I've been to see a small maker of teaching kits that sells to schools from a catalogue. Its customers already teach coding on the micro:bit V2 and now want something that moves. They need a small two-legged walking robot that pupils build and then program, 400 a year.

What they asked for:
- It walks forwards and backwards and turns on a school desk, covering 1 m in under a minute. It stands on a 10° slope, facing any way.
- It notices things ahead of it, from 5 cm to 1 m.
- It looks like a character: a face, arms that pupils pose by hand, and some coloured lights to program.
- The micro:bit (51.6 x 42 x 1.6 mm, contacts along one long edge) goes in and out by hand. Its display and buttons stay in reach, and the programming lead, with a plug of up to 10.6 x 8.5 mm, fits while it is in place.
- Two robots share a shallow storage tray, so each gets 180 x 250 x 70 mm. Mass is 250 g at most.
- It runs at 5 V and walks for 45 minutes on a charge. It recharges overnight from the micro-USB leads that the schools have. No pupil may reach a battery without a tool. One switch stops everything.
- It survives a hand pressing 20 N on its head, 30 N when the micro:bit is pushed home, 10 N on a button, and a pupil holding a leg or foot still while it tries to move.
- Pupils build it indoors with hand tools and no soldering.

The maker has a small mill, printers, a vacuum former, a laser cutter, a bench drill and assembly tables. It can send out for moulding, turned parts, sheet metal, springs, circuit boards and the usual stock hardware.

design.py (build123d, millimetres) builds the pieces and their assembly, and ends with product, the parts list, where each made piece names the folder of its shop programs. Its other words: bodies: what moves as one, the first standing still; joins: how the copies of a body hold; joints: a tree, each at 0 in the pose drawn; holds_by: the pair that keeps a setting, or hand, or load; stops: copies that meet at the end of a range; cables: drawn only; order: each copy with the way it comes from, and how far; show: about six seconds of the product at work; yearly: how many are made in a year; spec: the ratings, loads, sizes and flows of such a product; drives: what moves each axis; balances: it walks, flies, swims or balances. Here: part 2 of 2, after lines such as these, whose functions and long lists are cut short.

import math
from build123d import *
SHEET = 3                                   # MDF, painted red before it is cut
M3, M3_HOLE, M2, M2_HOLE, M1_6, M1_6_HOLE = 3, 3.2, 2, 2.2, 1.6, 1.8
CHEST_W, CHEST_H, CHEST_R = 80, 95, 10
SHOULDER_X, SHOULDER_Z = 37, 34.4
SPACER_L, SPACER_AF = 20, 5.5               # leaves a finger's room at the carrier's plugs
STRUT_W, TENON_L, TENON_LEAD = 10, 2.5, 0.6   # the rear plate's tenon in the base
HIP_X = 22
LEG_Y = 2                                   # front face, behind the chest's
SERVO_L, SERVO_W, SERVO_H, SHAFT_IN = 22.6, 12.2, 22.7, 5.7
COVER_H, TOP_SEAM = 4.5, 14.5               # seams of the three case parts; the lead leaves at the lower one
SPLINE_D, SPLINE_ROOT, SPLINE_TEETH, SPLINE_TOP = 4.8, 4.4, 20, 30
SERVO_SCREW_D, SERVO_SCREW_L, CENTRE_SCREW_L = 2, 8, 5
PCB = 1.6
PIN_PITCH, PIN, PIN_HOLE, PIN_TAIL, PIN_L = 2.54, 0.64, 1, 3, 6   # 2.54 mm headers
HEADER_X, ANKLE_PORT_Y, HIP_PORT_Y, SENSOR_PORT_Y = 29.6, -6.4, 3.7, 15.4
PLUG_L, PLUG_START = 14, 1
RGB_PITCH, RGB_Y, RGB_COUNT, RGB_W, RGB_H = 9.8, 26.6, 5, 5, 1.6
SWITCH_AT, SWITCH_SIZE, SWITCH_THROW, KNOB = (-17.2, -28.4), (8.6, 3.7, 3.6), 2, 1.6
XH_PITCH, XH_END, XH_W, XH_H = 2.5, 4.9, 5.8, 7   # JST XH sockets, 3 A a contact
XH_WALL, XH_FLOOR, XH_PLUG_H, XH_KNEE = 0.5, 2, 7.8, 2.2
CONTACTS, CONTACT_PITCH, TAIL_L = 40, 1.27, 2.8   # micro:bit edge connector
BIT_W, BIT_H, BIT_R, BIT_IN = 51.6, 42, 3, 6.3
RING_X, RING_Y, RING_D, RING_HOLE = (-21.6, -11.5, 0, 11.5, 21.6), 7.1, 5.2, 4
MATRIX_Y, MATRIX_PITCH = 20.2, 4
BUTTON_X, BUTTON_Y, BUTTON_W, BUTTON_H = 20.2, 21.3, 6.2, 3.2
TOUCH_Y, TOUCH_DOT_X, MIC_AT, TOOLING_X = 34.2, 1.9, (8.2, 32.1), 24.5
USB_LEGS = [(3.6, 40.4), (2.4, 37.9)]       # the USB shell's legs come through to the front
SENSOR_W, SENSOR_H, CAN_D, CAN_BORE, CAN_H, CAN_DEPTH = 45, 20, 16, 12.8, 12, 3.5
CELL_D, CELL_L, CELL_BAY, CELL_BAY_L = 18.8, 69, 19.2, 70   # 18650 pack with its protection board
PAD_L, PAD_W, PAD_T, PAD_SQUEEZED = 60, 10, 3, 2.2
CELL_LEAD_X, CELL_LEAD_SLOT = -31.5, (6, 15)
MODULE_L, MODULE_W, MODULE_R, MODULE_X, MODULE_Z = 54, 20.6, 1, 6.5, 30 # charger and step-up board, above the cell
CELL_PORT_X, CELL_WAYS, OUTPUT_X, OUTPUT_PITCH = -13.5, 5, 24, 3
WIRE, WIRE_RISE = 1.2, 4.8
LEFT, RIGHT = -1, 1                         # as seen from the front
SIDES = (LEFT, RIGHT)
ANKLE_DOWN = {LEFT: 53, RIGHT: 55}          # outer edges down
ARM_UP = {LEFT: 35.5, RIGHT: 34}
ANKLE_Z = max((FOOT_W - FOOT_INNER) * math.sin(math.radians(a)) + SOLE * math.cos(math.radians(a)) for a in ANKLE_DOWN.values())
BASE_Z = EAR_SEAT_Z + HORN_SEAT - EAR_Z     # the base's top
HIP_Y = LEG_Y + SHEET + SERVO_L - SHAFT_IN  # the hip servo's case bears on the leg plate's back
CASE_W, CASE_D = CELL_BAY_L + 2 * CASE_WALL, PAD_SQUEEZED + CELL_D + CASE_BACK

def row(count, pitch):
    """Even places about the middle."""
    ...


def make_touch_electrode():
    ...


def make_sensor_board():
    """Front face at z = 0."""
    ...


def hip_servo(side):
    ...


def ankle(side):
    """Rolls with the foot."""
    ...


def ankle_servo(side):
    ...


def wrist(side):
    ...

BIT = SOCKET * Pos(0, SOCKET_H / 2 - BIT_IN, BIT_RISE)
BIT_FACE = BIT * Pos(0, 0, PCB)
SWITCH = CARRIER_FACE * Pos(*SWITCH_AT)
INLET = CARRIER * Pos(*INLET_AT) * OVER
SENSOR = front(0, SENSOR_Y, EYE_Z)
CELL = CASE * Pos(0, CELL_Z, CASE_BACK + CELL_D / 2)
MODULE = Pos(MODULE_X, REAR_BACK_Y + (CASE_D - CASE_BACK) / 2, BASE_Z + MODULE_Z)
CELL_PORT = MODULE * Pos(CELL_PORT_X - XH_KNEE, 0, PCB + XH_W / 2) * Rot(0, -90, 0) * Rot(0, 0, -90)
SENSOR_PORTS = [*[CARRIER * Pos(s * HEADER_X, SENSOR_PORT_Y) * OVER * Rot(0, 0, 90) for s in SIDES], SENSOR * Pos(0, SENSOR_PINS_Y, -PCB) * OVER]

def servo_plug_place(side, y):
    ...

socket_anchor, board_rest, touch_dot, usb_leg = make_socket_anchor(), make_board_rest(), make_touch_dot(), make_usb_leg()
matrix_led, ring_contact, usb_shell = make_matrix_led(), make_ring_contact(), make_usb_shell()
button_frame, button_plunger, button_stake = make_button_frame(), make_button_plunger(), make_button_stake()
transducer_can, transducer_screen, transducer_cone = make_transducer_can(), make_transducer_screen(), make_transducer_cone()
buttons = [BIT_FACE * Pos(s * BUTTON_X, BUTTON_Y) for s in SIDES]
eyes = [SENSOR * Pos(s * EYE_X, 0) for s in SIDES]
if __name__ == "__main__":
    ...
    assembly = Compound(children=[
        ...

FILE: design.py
        BIT_FACE * Pos(0, TOUCH_Y) * make_touch_electrode(),  # Touch electrode-1
        *[BIT_FACE * Pos(s * TOUCH_DOT_X, TOUCH_Y) * touch_dot for s in SIDES],  # Touch dot
        *[BIT_FACE * Pos(s * x, y) * usb_leg for s in SIDES for x, y in USB_LEGS],  # USB leg
        *[BIT * Pos(x, RING_Y) * ring_contact for x in RING_X],  # Ring contact
        *[BIT_FACE * Pos(x, MATRIX_Y + y) * matrix_led for x in row(5, MATRIX_PITCH) for y in row(5, MATRIX_PITCH)],  # Matrix LED
        *[place * button_frame for place in buttons],  # Button frame
        *[place * Pos(0, 0, BUTTON_H - 1) * button_plunger for place in buttons],  # Button plunger
        *[place * Pos(x, y, BUTTON_H - 0.3) * button_stake for place in buttons for x in row(2, 4.2) for y in row(2, 4.2)],  # Button stake
        SENSOR * make_sensor_board(),  # Sensor board-1
        *[place * transducer_can for place in eyes],  # Transducer can
        *[place * Pos(0, 0, CAN_H - CAN_DEPTH) * transducer_screen for place in eyes],  # Transducer screen
        *[place * Pos(0, 0, CAN_H - CAN_DEPTH + 0.3) * transducer_cone for place in eyes],  # Transducer cone
    ])


# ================================================================ leads
BROWN, RED, ORANGE, YELLOW, BLACK = (f"{colour} plastic" for colour in ("#4a2420", "#d01c28", "#f7931e", "#f2c81e", "black"))


def via(x, y, z, way, across, pitch=WIRE, body="body"):
    """A point of a flat lead, z above the base: the way it runs, and the way from its first wire to its last."""
    return body, Vector(x, y, BASE_Z + z), Vector(way).normalized(), Vector(across), pitch


def end(place, point, way, across, pitch=WIRE, body="body"):
    """The same, given in a piece's own coordinates."""
    frame = Plane(place)
    turned = lambda v: frame.from_local_coords(v) - frame.origin
    return body, frame.from_local_coords(point), turned(way), turned(across), pitch


def lead(colours, *points):
    """Wires side by side."""
    def spot(k, body, at, way, across, pitch):
        square = (across - way * across.dot(way)).normalized()
        return [body, [round(v, 2) for v in at + square * k * pitch], [round(v, 3) for v in way]]
    return [{"d": WIRE, "finish": colour, "through": [spot(k, *p) for p in points]} for colour, k in zip(colours, row(len(colours), 1))]


def servo_lead(side, y, *points, servo, body, turn):
    """From a plug, signal wire on top, to the seam of a servo's bottom cover."""
    return lead((BROWN, RED, ORANGE), end(servo_plug_place(side, y), (0, 0, PLUG_L), (0, 0, 1), (0, -side, 0), PIN_PITCH), *points,
                end(servo, (-SHAFT_IN, 0, COVER_H - 1), (1, 0, 0), (0, turn, 0), body=body))


# Rails: the cell (3.7 V, 2.5 Ah, protected) feeds the power module through two contacts a pole and a 6.3 A fuse. The module charges it
#   from USB at 0.5 A, between 0 and 45 C by its thermistor; off the lead it steps it up to 5 V, 3 A (5.2 A from the cell at 3.2 V).
#   On the lead, a MOSFET in the module's output cuts the 5 V rail off from the cell.
#   5 V, by the red and black wires, a 3 A fuse and the MOSFET that the slide switch works: four servos (0.25 A each moving,
#   0.65 A stalled), five RGB LEDs (0.3 A), the range sensor (15 mA) and the 3.3 V regulator.
#   3.3 V, 0.6 A: the micro:bit, through its edge socket.
# Left hip: P8, upper left header. Right hip: P15, upper right. Right ankle: P1, lower left. Left ankle: P16, lower right.
# Range sensor: P12 trigger, P9 echo through a divider, left four-way socket. The right one is a spare I2C port, with plus and ground on the same ways.
# RGB LEDs: P2 through a level shifter. The switch is the only stop: it cuts the 5 V rail. The servos have no brakes.
# All four servo leads are 180 long; three of them are drawn without their spare length
PLUG_BACK = (0, 0, XH_FLOOR + XH_PLUG_H)
cables = [
    *servo_lead(LEFT, ANKLE_PORT_Y,
                via(-55, 11.5, 30, (-1, 0, -0.3), (0, -1, 0)), via(-65.5, 12, 24.5, (-1, -0.1, -0.5), (0.6, -0.8, -1)),
                via(-75, 13.5, 10.5, (0, -0.2, -1), (1, 0.3, -0.1)), via(-61, 10.5, 1, (1, 0, 0.1), (0, 1, 0.3)),
                via(-42, 11.5, 4, (1, 0, 0), (0, 1, -0.7)), via(-22, 11.5, 4, (1, 0, 0), (0, 0.1, -1)),
                via(-10, 18, 3.5, (0.3, 1, 0), (-1, 0.3, -0.8)), via(-8.5, 26, 3, (0.1, 1, -0.2), (-1, 0, 0)),
                via(-9, 31.5, -2, (0, 0.2, -1), (-1, 0, 0)), via(-5, 33, -12, (0.8, 0.1, -1), (-1, -0.7, -0.9)),
                via(6, 34.5, -21, (1, 0, -0.9), (-0.2, -1, -0.2)), via(13, 33, -31, (0.4, -0.3, -1), (0.5, -1, 0.6)),
                servo=ankle_servo(RIGHT), body="right foot", turn=1),
    *servo_lead(RIGHT, ANKLE_PORT_Y,
                via(50.5, 14.5, 29.5, (0.5, 1, -0.4), (0.5, 0.1, 1), 1.6), via(46.5, 21.5, 21.5, (-1, 0.1, -0.8), (-0.8, 0.6, 1)),
                via(42, 17.5, 11, (-0.2, -0.1, -1), (-1, 0.1, 0.1)), via(43, 24, 3, (0.2, 1, -0.2), (-1, 0.2, 0.1)), via(47, 34, 0.5, (0.8, 1, -0.7), (-0.9, 1, 0.5)),
                via(55.5, 41, -11, (0, 0.1, -1), (0.4, 1, 0.1)), via(48, 42, -21.5, (-1, 0, -0.2), (0.2, 0.6, -1)),
                via(24, 42, -23.5, (-1, 0, -0.1), (0.1, 0, -1)), via(11, 40, -26.5, (-1, -0.2, -0.5), (0.7, -0.7, -1)),
                via(-3.5, 36, -34.5, (-1, -0.5, -0.4), (0.4, -1, 0.1)), via(-12, 31.5, -37, (-1, -0.4, -0.3), (0.1, -0.8, 1)),
                servo=ankle_servo(LEFT), body="left foot", turn=-1),
    *servo_lead(LEFT, HIP_PORT_Y,
                via(-50.5, 16, 41.5, (-0.3, 1, 0), (0, 0, 1), 1.8), via(-46.5, 23.5, 42.5, (1, 0.4, 0.2), (-0.1, -0.1, 1)), via(-32, 18, 34.5, (0.4, 0.1, -1), (1, 0.6, 0.4)),
                via(-28.5, 17, 20, (0, 0, -1), (1, 0, 0)), via(-33, 17.5, 8.5, (-0.5, 0.4, -1), (1, 0, -0.5)), via(-35.5, 26, 3.5, (0, 1, 0), (1, 0, 0)),
                via(-26, 36, 3.5, (1, 0.2, 0), (0.2, -1, 0)), via(-14.5, 36.5, 3, (1, 0, -0.2), (0, -1, 0)), via(-10, 36.5, -1, (0.3, 0, -1), (0, -1, 0)),
                via(-13, 38, -11.5, (-0.9, 0.1, -1), (0.9, -1, -0.9)), via(-20, 36.5, -21, (-0.5, -0.5, -1), (1, 0, -0.5)),
                servo=hip_servo(LEFT), body="left leg", turn=1),
    *servo_lead(RIGHT, HIP_PORT_Y,
                via(52, 10.5, 38.5, (1, -0.1, -0.8), (0.4, -1, 0.6), 1.6), via(55.5, 10, 31, (0, 0, -1), (-0.8, -1, 0)),
                via(48, 11, 21.5, (-1, 0, -0.9), (0.2, -1, -0.2)), via(40, 11.5, 14.5, (-1, 0, -1), (0.3, -1, -0.3)),
                via(35.5, 13.5, 6.5, (-0.2, 0.7, -1), (1, -0.3, -0.5)), via(35.5, 23, 3, (0, 1, 0), (1, 0, 0)),
                via(30.5, 40, 2.5, (-0.2, 1, -0.1), (1, 0.2, 0)), via(29.5, 46.5, -4, (0, 0, -1), (1, 0, 0)),
                via(24.5, 36.5, -20, (-0.4, -0.5, -1), (1, 0, -0.4)), servo=hip_servo(RIGHT), body="right leg", turn=1),
    # The sensor's ways, from the left: 5 V (red), trigger, echo, ground
    *lead((BLACK, YELLOW, ORANGE, RED), end(SENSOR_PORTS[2], PLUG_BACK, (0, 0, 1), (1, 0, 0), XH_PITCH),
          via(-6, 34, 67, (-1, 0.2, -0.8), (-0.9, -0.7, 1)), via(-22, 31, 55, (-1, -0.7, -0.4), (-0.2, -0.3, 1)),
          end(SENSOR_PORTS[0], PLUG_BACK, (0, 0, -1), (1, 0, 0), XH_PITCH)),
    # The cell's ways, from the front: plus twice, thermistor, minus twice
    *lead((RED, RED, YELLOW, BLACK, BLACK), end(CELL, (CELL_LEAD_X, CELL_D / 2 - 0.4, 0), (0, 1, 0), (0, 0, -1)),
          via(CELL_LEAD_X, CELL.position.Y, MODULE_Z - 1, (0, 0, 1), (0, 1, 0)), via(CELL_LEAD_X + 6, MODULE.position.Y, MODULE_Z + PCB + XH_W / 2, (1, 0, 0), (0, 1, 0), 1.6),
          end(CELL_PORT, PLUG_BACK, (0, 0, -1), (-1, 0, 0), XH_PITCH)),
    *lead((RED, BLACK), end(INLET, PLUG_BACK, (0, 0, 1), (1, 0, 0), XH_PITCH),
          via(25, 20.5, 44, (1, 0.1, 0.1), (-0.2, 1, 0.7)), via(43, 24, 43.5, (1, 0.3, -0.4), (0.3, 0.2, 1)), via(52.5, 29, 31, (0.2, 0.4, -1), (1, -1, -0.2), 2),
          via(48, 40, 23, (-1, 0.9, 0.5), (-1, -0.7, -0.8)), via(43, 41, 30.5, (-0.1, -0.5, 1), (-0.1, -1, -0.5)),
          via(CASE_W / 2, MODULE.position.Y, MODULE_Z + PCB + WIRE_RISE, (-1, 0, 0), (0, -1, 0)),
          via(CELL_BAY_L / 2, MODULE.position.Y, MODULE_Z + PCB + WIRE_RISE, (-1, 0, 0), (0, -1, 0)),
          end(MODULE, (OUTPUT_X, 0, PCB), (0, 0, -1), (0, -1, 0), OUTPUT_PITCH)),
]


# ================================================================ product
def copies(name, *numbers):
    return [f"{name}-{n}" for n in numbers]


def every(name, count):
    return copies(name, *range(1, count + 1))


def put(names, way, travel=20):
    return {"put": names, "from": list(way), "travel": travel}


def tapped(start, stop, male=False, d=SERVO_SCREW_D, pitch=0.4):
    return [{"male": male, "d": d, "pitch": pitch, "from": [0, 0, start], "to": [0, 0, stop]}]


UP, DOWN, AHEAD, BEHIND = (0, 0, 1), (0, 0, -1), (0, -1, 0), (0, 1, 0)
NAME, NUMBER = {LEFT: "left", RIGHT: "right"}, {LEFT: 1, RIGHT: 2}
PLATE = {"material": "MDF", "finish": "#e02b26 paint"}
SG90 = "SG90 micro servo 9 g, 4.8 to 6 V, 0.16 N m, ears 16 above its bottom"
MICROBIT = "BBC micro:bit V2, 3.3 V"
HC_SR04 = "HC-SR04 ultrasonic range sensor, 5 V 15 mA"
EDGE_SOCKET = "micro:bit edge socket, 40 ways at 1.27, right angle, raised, surface mount with through-hole board locks"
SLIDE_SWITCH = "slide switch SS12D00, 0.3 A"
ANGLED_HEADER = "pin header 1 x 3, 2.54, right angle, two strips high, 3 A"
BLACK_STEEL = "blackened steel"
STALL = 0.16                                # N m at 4.8 V

BIT_PARTS = ["Coding board-1", "USB shell-1", "Touch electrode-1", *every("Touch dot", 2), *every("USB leg", 4), *every("Ring contact", 5), *every("Matrix LED", 25),
             *every("Button frame", 2), *every("Button plunger", 2), *every("Button stake", 8)]
SENSOR_PARTS = ["Sensor board-1", *every("Transducer can", 2), *every("Transducer screen", 2), *every("Transducer cone", 2)]

bodies, joints, stops, drives, groups = {"body": ["Base plate-1"], "switch": ["Switch slider-1"]}, [], [], [], []
for s in SIDES:
    n, side = NUMBER[s], NAME[s]
    hip_case, hip_output, ankle_case, ankle_output = f"Servo case-{n}", f"Servo output-{n}", f"Servo case-{n + 2}", f"Servo output-{n + 2}"
    ear_screws = copies("Servo screw", 1 + 2 * n, 2 + 2 * n)
    bodies[f"{side} leg"] = [f"Leg plate-{n}", hip_case, ankle_output, f"Ankle horn-{n}", f"Centre screw-{n + 2}", *copies("Servo screw", n, n + 6)]
    bodies[f"{side} foot"] = [f"Foot-{n}", f"Ankle bracket-{n}", ankle_case, *ear_screws]
    bodies[f"{side} arm"] = [f"Arm-{n}", f"Pan screw-{n + 2}", f"Lock nut-{n + 2}"]
    bodies[f"{side} hand"] = [f"Hand-{n}"]
    arm_range = [-69 - ARM_UP[s], 81 - ARM_UP[s]]                          # from the spacer screw's head to the chest's edge
    joints += [
        {"name": f"{side} hip", "type": "hinge", "on": "body", "moves": f"{side} leg", "at": [s * HIP_X, HIP_Y, BASE_Z - SHEET], "axis": list(UP), "range": [-90, 90]},
        {"name": f"{side} ankle", "type": "hinge", "on": f"{side} leg", "moves": f"{side} foot", "at": [s * HIP_X, LEG_Y + SHEET, ANKLE_Z], "axis": [0, -s, 0],
         "range": [ANKLE_DOWN[s] - 75, ANKLE_DOWN[s] + 42]},               # outer edge 75 down to 42 up
        {"name": f"{side} shoulder", "type": "hinge", "on": "body", "moves": f"{side} arm", "at": [s * SHOULDER_X, 0, BASE_Z + SHOULDER_Z], "axis": [0, -s, 0],
         "range": arm_range, "holds_by": [f"Arm-{n}", "Chest plate-1"]},
        {"name": f"{side} wrist", "type": "hinge", "on": f"{side} arm", "moves": f"{side} hand", "at": [wrist(s)[0], -SHEET, BASE_Z + wrist(s)[1]], "axis": [0, -s, 0],
         "holds_by": [f"Hand-{n}", f"Arm-{n}"]}]
    stops += [{"joint": f"{side} shoulder", "at": arm_range[0], "between": [f"Arm-{n}", f"Spacer screw-{n}"]},
              {"joint": f"{side} shoulder", "at": arm_range[1], "between": [f"Lock nut-{n + 2}", "Chest plate-1"]}]
    drives += [{"joint": f"{side} {joint}", "by": by, "rated": 0.05, "peak": STALL, "speed": 500}     # rated: a third of stall; speed: unloaded
               for joint, by in (("hip", [hip_case, hip_output]), ("ankle", [ankle_case, ankle_output]))]
    sole_up = [round(v, 4) for v in Plane(ankle(s)).z_dir]
    groups += [
        {"group": f"{side} foot", "steps": [{"put": [f"Foot-{n}"]}, put([f"Ankle bracket-{n}"], sole_up), put([ankle_case, ankle_output], BEHIND, 40), put(ear_screws, BEHIND, 30)]},
        {"group": f"{side} leg", "steps": [
            {"put": [f"Leg plate-{n}"]}, put([f"Ankle horn-{n}"], AHEAD), put([f"Servo screw-{n + 6}"], AHEAD),
            put([hip_case, hip_output], BEHIND), put([f"Servo screw-{n}"], UP), put([f"@{side} foot"], BEHIND, 45), put([f"Centre screw-{n + 2}"], AHEAD)]},
        {"group": f"{side} arm", "steps": [{"put": [f"Arm-{n}"]}, put([f"Hand-{n}"], AHEAD), put([f"Pan screw-{n + 2}"], AHEAD), put([f"Lock nut-{n + 2}"], BEHIND)]}]

product = {
    "name": "Micro:bit walking robot",
    "yearly": 400,
    "pieces": {
        "Base plate": {"folder": "base_plate", **PLATE},
        "Chest plate": {"folder": "chest_plate", **PLATE},
        "Rear plate": {"folder": "rear_plate", "material": "ABS V0", "finish": "black plastic"},
        "Sensor mount": {"folder": "sensor_mount", **PLATE},
        "Leg plate": {"folder": "leg_plate", **PLATE},
        "Ankle bracket": {"folder": "ankle_bracket", **PLATE},
        "Foot": {"folder": "foot", **PLATE},
        "Arm": {"folder": "arm", **PLATE},
        "Hand": {"folder": "hand", **PLATE},
        "Carrier board": {"folder": "carrier_board", "material": "FR4", "finish": "black paint"},
        "Power module": {"folder": "power_module", "material": "FR4", "finish": "black paint"},
        "Cell holder": {"folder": "cell_holder", "material": "ABS V0", "finish": "black plastic"},
        "Servo case": {"bought": SG90, "finish": "#1c1c96 plastic", "material": "PC", "grams": 8.2},
        "Servo output": {"bought": SG90, "finish": "white plastic", "material": "acetal (POM)", "grams": 0.3, "threads": tapped(SPLINE_TOP, SPLINE_TOP - CENTRE_SCREW_L)},
        "Hip horn": {"bought": "SG90 round horn, 20 across, 20 teeth", "finish": "white plastic", "material": "PA6", "grams": 0.5},
        "Ankle horn": {"bought": "SG90 single-arm horn, 20 teeth", "finish": "white plastic", "material": "PA6", "grams": 0.2},
        "Tie screw": {"bought": "ISO10642 M2x8", "finish": "nickel"},
        "Tie nut": {"bought": "ISO10511 M2", "finish": "nickel"},
        "Servo screw": {"bought": "flanged pan head tapping screw 2 x 8", "finish": "nickel", "material": "steel", "grams": 0.25, "threads": tapped(0, -SERVO_SCREW_L, True, pitch=-0.8)},
        "Centre screw": {"bought": "servo horn screw M2 x 5", "finish": "nickel", "material": "steel", "grams": 0.19, "threads": tapped(0, -CENTRE_SCREW_L, True)},
        "Pan screw": {"bought": "ISO7045 M3x12", "finish": BLACK_STEEL},
        "Mount screw": {"bought": "ISO7045 M3x16", "finish": BLACK_STEEL},
        "Spacer screw": {"bought": "ISO7045 M3x10", "finish": BLACK_STEEL},
        "Countersunk screw": {"bought": "ISO10642 M3x10", "finish": BLACK_STEEL},
        "Strut screw": {"bought": "ISO10642 M3x8", "finish": BLACK_STEEL},
        "Sensor screw": {"bought": "ISO7045 M1.6x8", "finish": "nickel"},
        "Lock nut": {"bought": "ISO10511 M3", "finish": BLACK_STEEL},
        "Mount nut": {"bought": "ISO4032 M3", "finish": BLACK_STEEL},
        "Sensor nut": {"bought": "ISO4032 M1.6", "finish": "nickel"},
        "Insert": {"bought": "INSERT M3x4", "finish": "brass"},
        "Spacer": {"bought": "nylon hexagon spacer M3 x 20, tapped through", "finish": "black plastic", "material": "PA6", "grams": 0.45, "threads": tapped(0, SPACER_L, d=M3, pitch=0.5)},
        "Cell": {"bought": "Li-ion pack 18650, 3.7 V 2500 mAh, 20 A cell with 8 A protection board, 10k thermistor and lead", "finish": "#2f7fc8 plastic", "material": "steel", "grams": 47},
        "Cell pad": {"bought": f"self-adhesive foam strip {PAD_L} x {PAD_W} x {PAD_T}", "finish": "black rubber", "material": "foam", "grams": 0.2},
        "Cell socket": {"bought": "JST S5B-XH-A socket, 3 A a way", "finish": "white plastic", "material": "PA6", "grams": 0.6},
        "Cell plug": {"bought": "JST XHP-5 plug, 3 A a way", "finish": "white plastic", "material": "PA6", "grams": 0.5},
        "Charge socket": {"bought": "USB micro-B socket Amphenol 10118194", "finish": "nickel", "material": "steel", "grams": 0.2},
        "Edge socket": {"bought": EDGE_SOCKET, "finish": "#26262c plastic", "material": "PA6-GF30", "grams": 5},
        "Socket contact": {"bought": EDGE_SOCKET, "finish": "tin", "material": "phosphor bronze", "grams": 0.017},
        "Socket anchor": {"bought": EDGE_SOCKET, "finish": "tin", "material": "brass", "grams": 0.3},
        "Board rest": {"bought": "nylon snap-in board support, rest-on, 11 high, for a 2.5 hole", "finish": "black plastic", "material": "PA6", "grams": 0.2},
        "RGB LED": {"bought": "WS2812B RGB LED 5050, 5 V 60 mA", "finish": "white plastic", "material": "PA6", "grams": 0.06},
        "Switch frame": {"bought": SLIDE_SWITCH, "finish": "nickel", "material": "steel", "grams": 0.25},
        "Switch slider": {"bought": SLIDE_SWITCH, "finish": "black plastic", "material": "acetal (POM)", "grams": 0.03},
        "Servo header": {"bought": ANGLED_HEADER, "finish": "black plastic", "material": "PBT-GF30", "grams": 0.14},
        "Angled pin": {"bought": ANGLED_HEADER, "finish": "tin", "material": "brass", "grams": 0.05},
        "Sensor header": {"bought": "JST B4B-XH-A socket, 3 A", "finish": "white plastic", "material": "PA6", "grams": 0.45},
        "Servo plug": {"bought": "servo plug, 3 ways at 2.54, 3 A", "finish": "black plastic", "material": "PA6", "grams": 0.4},
        "Sensor plug": {"bought": "JST XHP-4 plug, 3 A", "finish": "white plastic", "material": "PA6", "grams": 0.4},
        "Battery socket": {"bought": "JST B2B-XH-A socket, 3 A", "finish": "white plastic", "material": "PA6", "grams": 0.3},
        "Battery plug": {"bought": "JST XHP-2 plug, 3 A", "finish": "white plastic", "material": "PA6", "grams": 0.3},
        "Coding board": {"bought": MICROBIT, "finish": "#1f1f27 plastic", "material": "FR4", "grams": 8},
        "USB shell": {"bought": MICROBIT, "finish": "nickel", "material": "steel", "grams": 0.2},
        "Touch electrode": {"bought": MICROBIT, "finish": "gold", "material": "copper", "grams": 0.01},
        "Touch dot": {"bought": MICROBIT, "finish": "gold", "material": "copper", "grams": 0.001},
        "USB leg": {"bought": MICROBIT, "finish": "tin", "material": "steel", "grams": 0.001},
        "Ring contact": {"bought": MICROBIT, "finish": "gold", "material": "copper", "grams": 0.02},
        "Matrix LED": {"bought": MICROBIT, "finish": "#f4f0dc plastic", "material": "PC", "grams": 0.002},
        "Button frame": {"bought": MICROBIT, "finish": "nickel", "material": "steel", "grams": 0.2},
        "Button plunger": {"bought": MICROBIT, "finish": "black plastic", "material": "PA6", "grams": 0.03},
        "Button stake": {"bought": MICROBIT, "finish": "black plastic", "material": "PA6", "grams": 0.001},
        "Sensor board": {"bought": HC_SR04, "finish": "#1d5fae plastic", "material": "FR4", "grams": 4.3},
        "Transducer can": {"bought": HC_SR04, "finish": "aluminium", "material": "aluminium", "grams": 1.8},
        "Transducer screen": {"bought": HC_SR04, "finish": "black plastic", "material": "PA6", "grams": 0.2},
        "Transducer cone": {"bought": HC_SR04, "finish": "aluminium", "material": "aluminium", "grams": 0.1},
    },
    "bodies": bodies,
    "joins": [
        # Epoxy, on tabs sanded bare of paint, by the maker before packing
        ["Chest plate-1", "Base plate-1", "glue"],
        *[[f"Ankle bracket-{n}", f"Foot-{n}", "glue"] for n in (1, 2)],
        # The splines are a push fit by hand, held by the centre screws
        *[[name, f"Servo output-{n}", "press"] for n, name in enumerate([*every("Hip horn", 2), *every("Ankle horn", 2)], 1)],
        *[[part, "Carrier board-1", "solder"] for part in (*every("Socket contact", CONTACTS), *every("Socket anchor", 2), *every("Angled pin", 12),
                                                        *every("Sensor header", 2), *every("RGB LED", RGB_COUNT), "Switch frame-1", "Battery socket-1")],
        *[[rest, "Carrier board-1", "snap"] for rest in every("Board rest", 2)],
        ["Sensor header-3", "Sensor board-1", "solder"],
        *[[part, "Power module-1", "solder"] for part in ("Charge socket-1", "Cell socket-1")],
        ["Insert-1", "Cell holder-1", "press"],
        ["Cell pad-1", "Rear plate-1", "glue"],
        # The micro:bit and all plugs are held by sprung contacts and pull out by hand
        ["Coding board-1", "Edge socket-1", "press"],
        *[[f"Servo plug-{k // 3 + 1}", f"Angled pin-{k + 1}", "press"] for k in range(12)],
        ["Sensor plug-1", "Sensor header-1", "press"],
        ["Sensor plug-2", "Sensor header-3", "press"],
        ["Battery plug-1", "Battery socket-1", "press"],
        ["Cell plug-1", "Cell socket-1", "press"],
    ],
    "joints": [*joints, {"name": "power", "type": "slide", "on": "body", "moves": "switch", "at": list(SWITCH.position), "axis": [1, 0, 0],
                         "range": [0, SWITCH_THROW], "holds_by": ["Switch slider-1", "Switch frame-1"]}],
    "stops": [*stops, *[{"joint": "power", "at": at, "between": ["Switch slider-1", "Switch frame-1"]} for at in (0, SWITCH_THROW)]],
    "drives": drives,
    "balances": True,
    "cables": cables,
    "order": [
        *groups,
        {"group": "carrier", "steps": [
            {"put": ["Carrier board-1"]}, put(every("RGB LED", RGB_COUNT), AHEAD),
            put(["Edge socket-1", *every("Socket contact", CONTACTS), *every("Socket anchor", 2)], AHEAD), put(["Switch frame-1", "Switch slider-1"], AHEAD),
            *[put([f"Servo header-{n + 1}", *copies("Angled pin", *range(3 * n + 1, 3 * n + 4))], BEHIND) for n in range(4)],
            put([*every("Sensor header", 2), "Battery socket-1"], BEHIND), put(every("Board rest", 2), AHEAD)]},
        {"group": "sensor", "steps": [
            {"put": SENSOR_PARTS}, put(["Sensor header-3"], BEHIND), put(["Sensor mount-1"], AHEAD), put(every("Sensor screw", 4), AHEAD), put(every("Sensor nut", 4), BEHIND)]},
        {"group": "charger", "steps": [{"put": ["Power module-1"]}, put(["Charge socket-1", "Cell socket-1"], UP), put(["Cell plug-1"], (-1, 0, 0))]},
        {"group": "lid", "steps": [{"put": ["Rear plate-1"]}, put(every("Countersunk screw", 2), BEHIND), put(every("Spacer", 2), AHEAD), put(["Cell pad-1"], BEHIND)]},
        {"group": "battery", "steps": [
            {"put": ["Cell holder-1"]}, put(["Insert-1"], DOWN), put(["Cell-1"], AHEAD, 30), put(["@charger"], AHEAD, 30),
            put(["@lid"], AHEAD), put(copies("Servo screw", 9, 10, 11, 12), AHEAD, 30)]},
        {"put": ["Base plate-1"]}, put(["Chest plate-1"], UP),             # glued before packing
        put(every("Hip horn", 2), UP), put(every("Tie screw", 8), DOWN), put(every("Tie nut", 8), UP),
        put(["@left leg"], DOWN), put(["@right leg"], DOWN), put(every("Centre screw", 2), UP),
        put(["@left arm"], AHEAD), put(["@right arm"], AHEAD), put(every("Pan screw", 2), AHEAD), put(every("Lock nut", 2), BEHIND),
        put(["@carrier"], BEHIND, 30), put([*copies("Pan screw", 5, 6), *every("Mount screw", 2)], AHEAD), put([*copies("Lock nut", 5, 6), *every("Mount nut", 2)], BEHIND),
        put(["@sensor"], BEHIND, 30), put(copies("Lock nut", 7, 8), BEHIND),
        put(copies("Servo plug", 1, 3), (-1, 0, 0)), put(copies("Servo plug", 2, 4), (1, 0, 0)), put(every("Sensor plug", 2), BEHIND),
        # Three screws and a plug take the shut battery case off again and lay the hips' centre screws open
        {"put": ["@battery"], "path": [[0, 0, TENON_L + 0.2], [0, 50, 0]]}, put(every("Spacer screw", 2), AHEAD), put(["Strut screw-1"], DOWN),
        put(["Battery plug-1"], BEHIND, 8),
        {"put": BIT_PARTS, "path": [[0, 0, BIT_IN + 0.1], [0, -20, 0]]},
    ],
    "show": [],
    "spec": {"grams": 210,
             "volts": 5,
             "loads": [*[{"joint": drive["joint"], "newton_metres": STALL} for drive in drives],
                       {"on": "Chest plate-1", "newtons": 20, "way": list(DOWN), "at": [0, SHEET / 2, BASE_Z + CHEST_H]},   # a child's hand on its head
                       {"on": "Edge socket-1", "newtons": 30, "way": list(DOWN)},                                           # the micro:bit pushed home
                       {"on": "Button frame-1", "newtons": 10, "way": list(BEHIND)}]},
}

FLAT = ANKLE_DOWN


def stance(lean, swing):
    """Both soles parallel, the body tipped by lean, both hips swivelled by swing."""
    return {"left ankle": FLAT[LEFT] + lean, "right ankle": FLAT[RIGHT] - lean, "left hip": swing, "right hip": swing}


def arms(shoulder, wrist_turn):
    """The arms have no motors: a hand poses them."""
    return {f"{side} {joint}": angle for side in NAME.values() for joint, angle in (("shoulder", shoulder), ("wrist", wrist_turn))}


product["show"] = [
    {"move": {"power": SWITCH_THROW}, "seconds": 0.3},
    {"move": {**stance(0, 0), **arms(-50, 25)}, "seconds": 0.8},
    *[{"move": stance(lean, swing), "seconds": 0.5} for lean, swing in ((22, 0), (22, 25), (-22, 25), (-22, -25), (22, -25), (22, 25), (0, 0))],
    {"move": {"left ankle": 0, "right ankle": 0, **arms(0, 0)}, "seconds": 0.9},
]
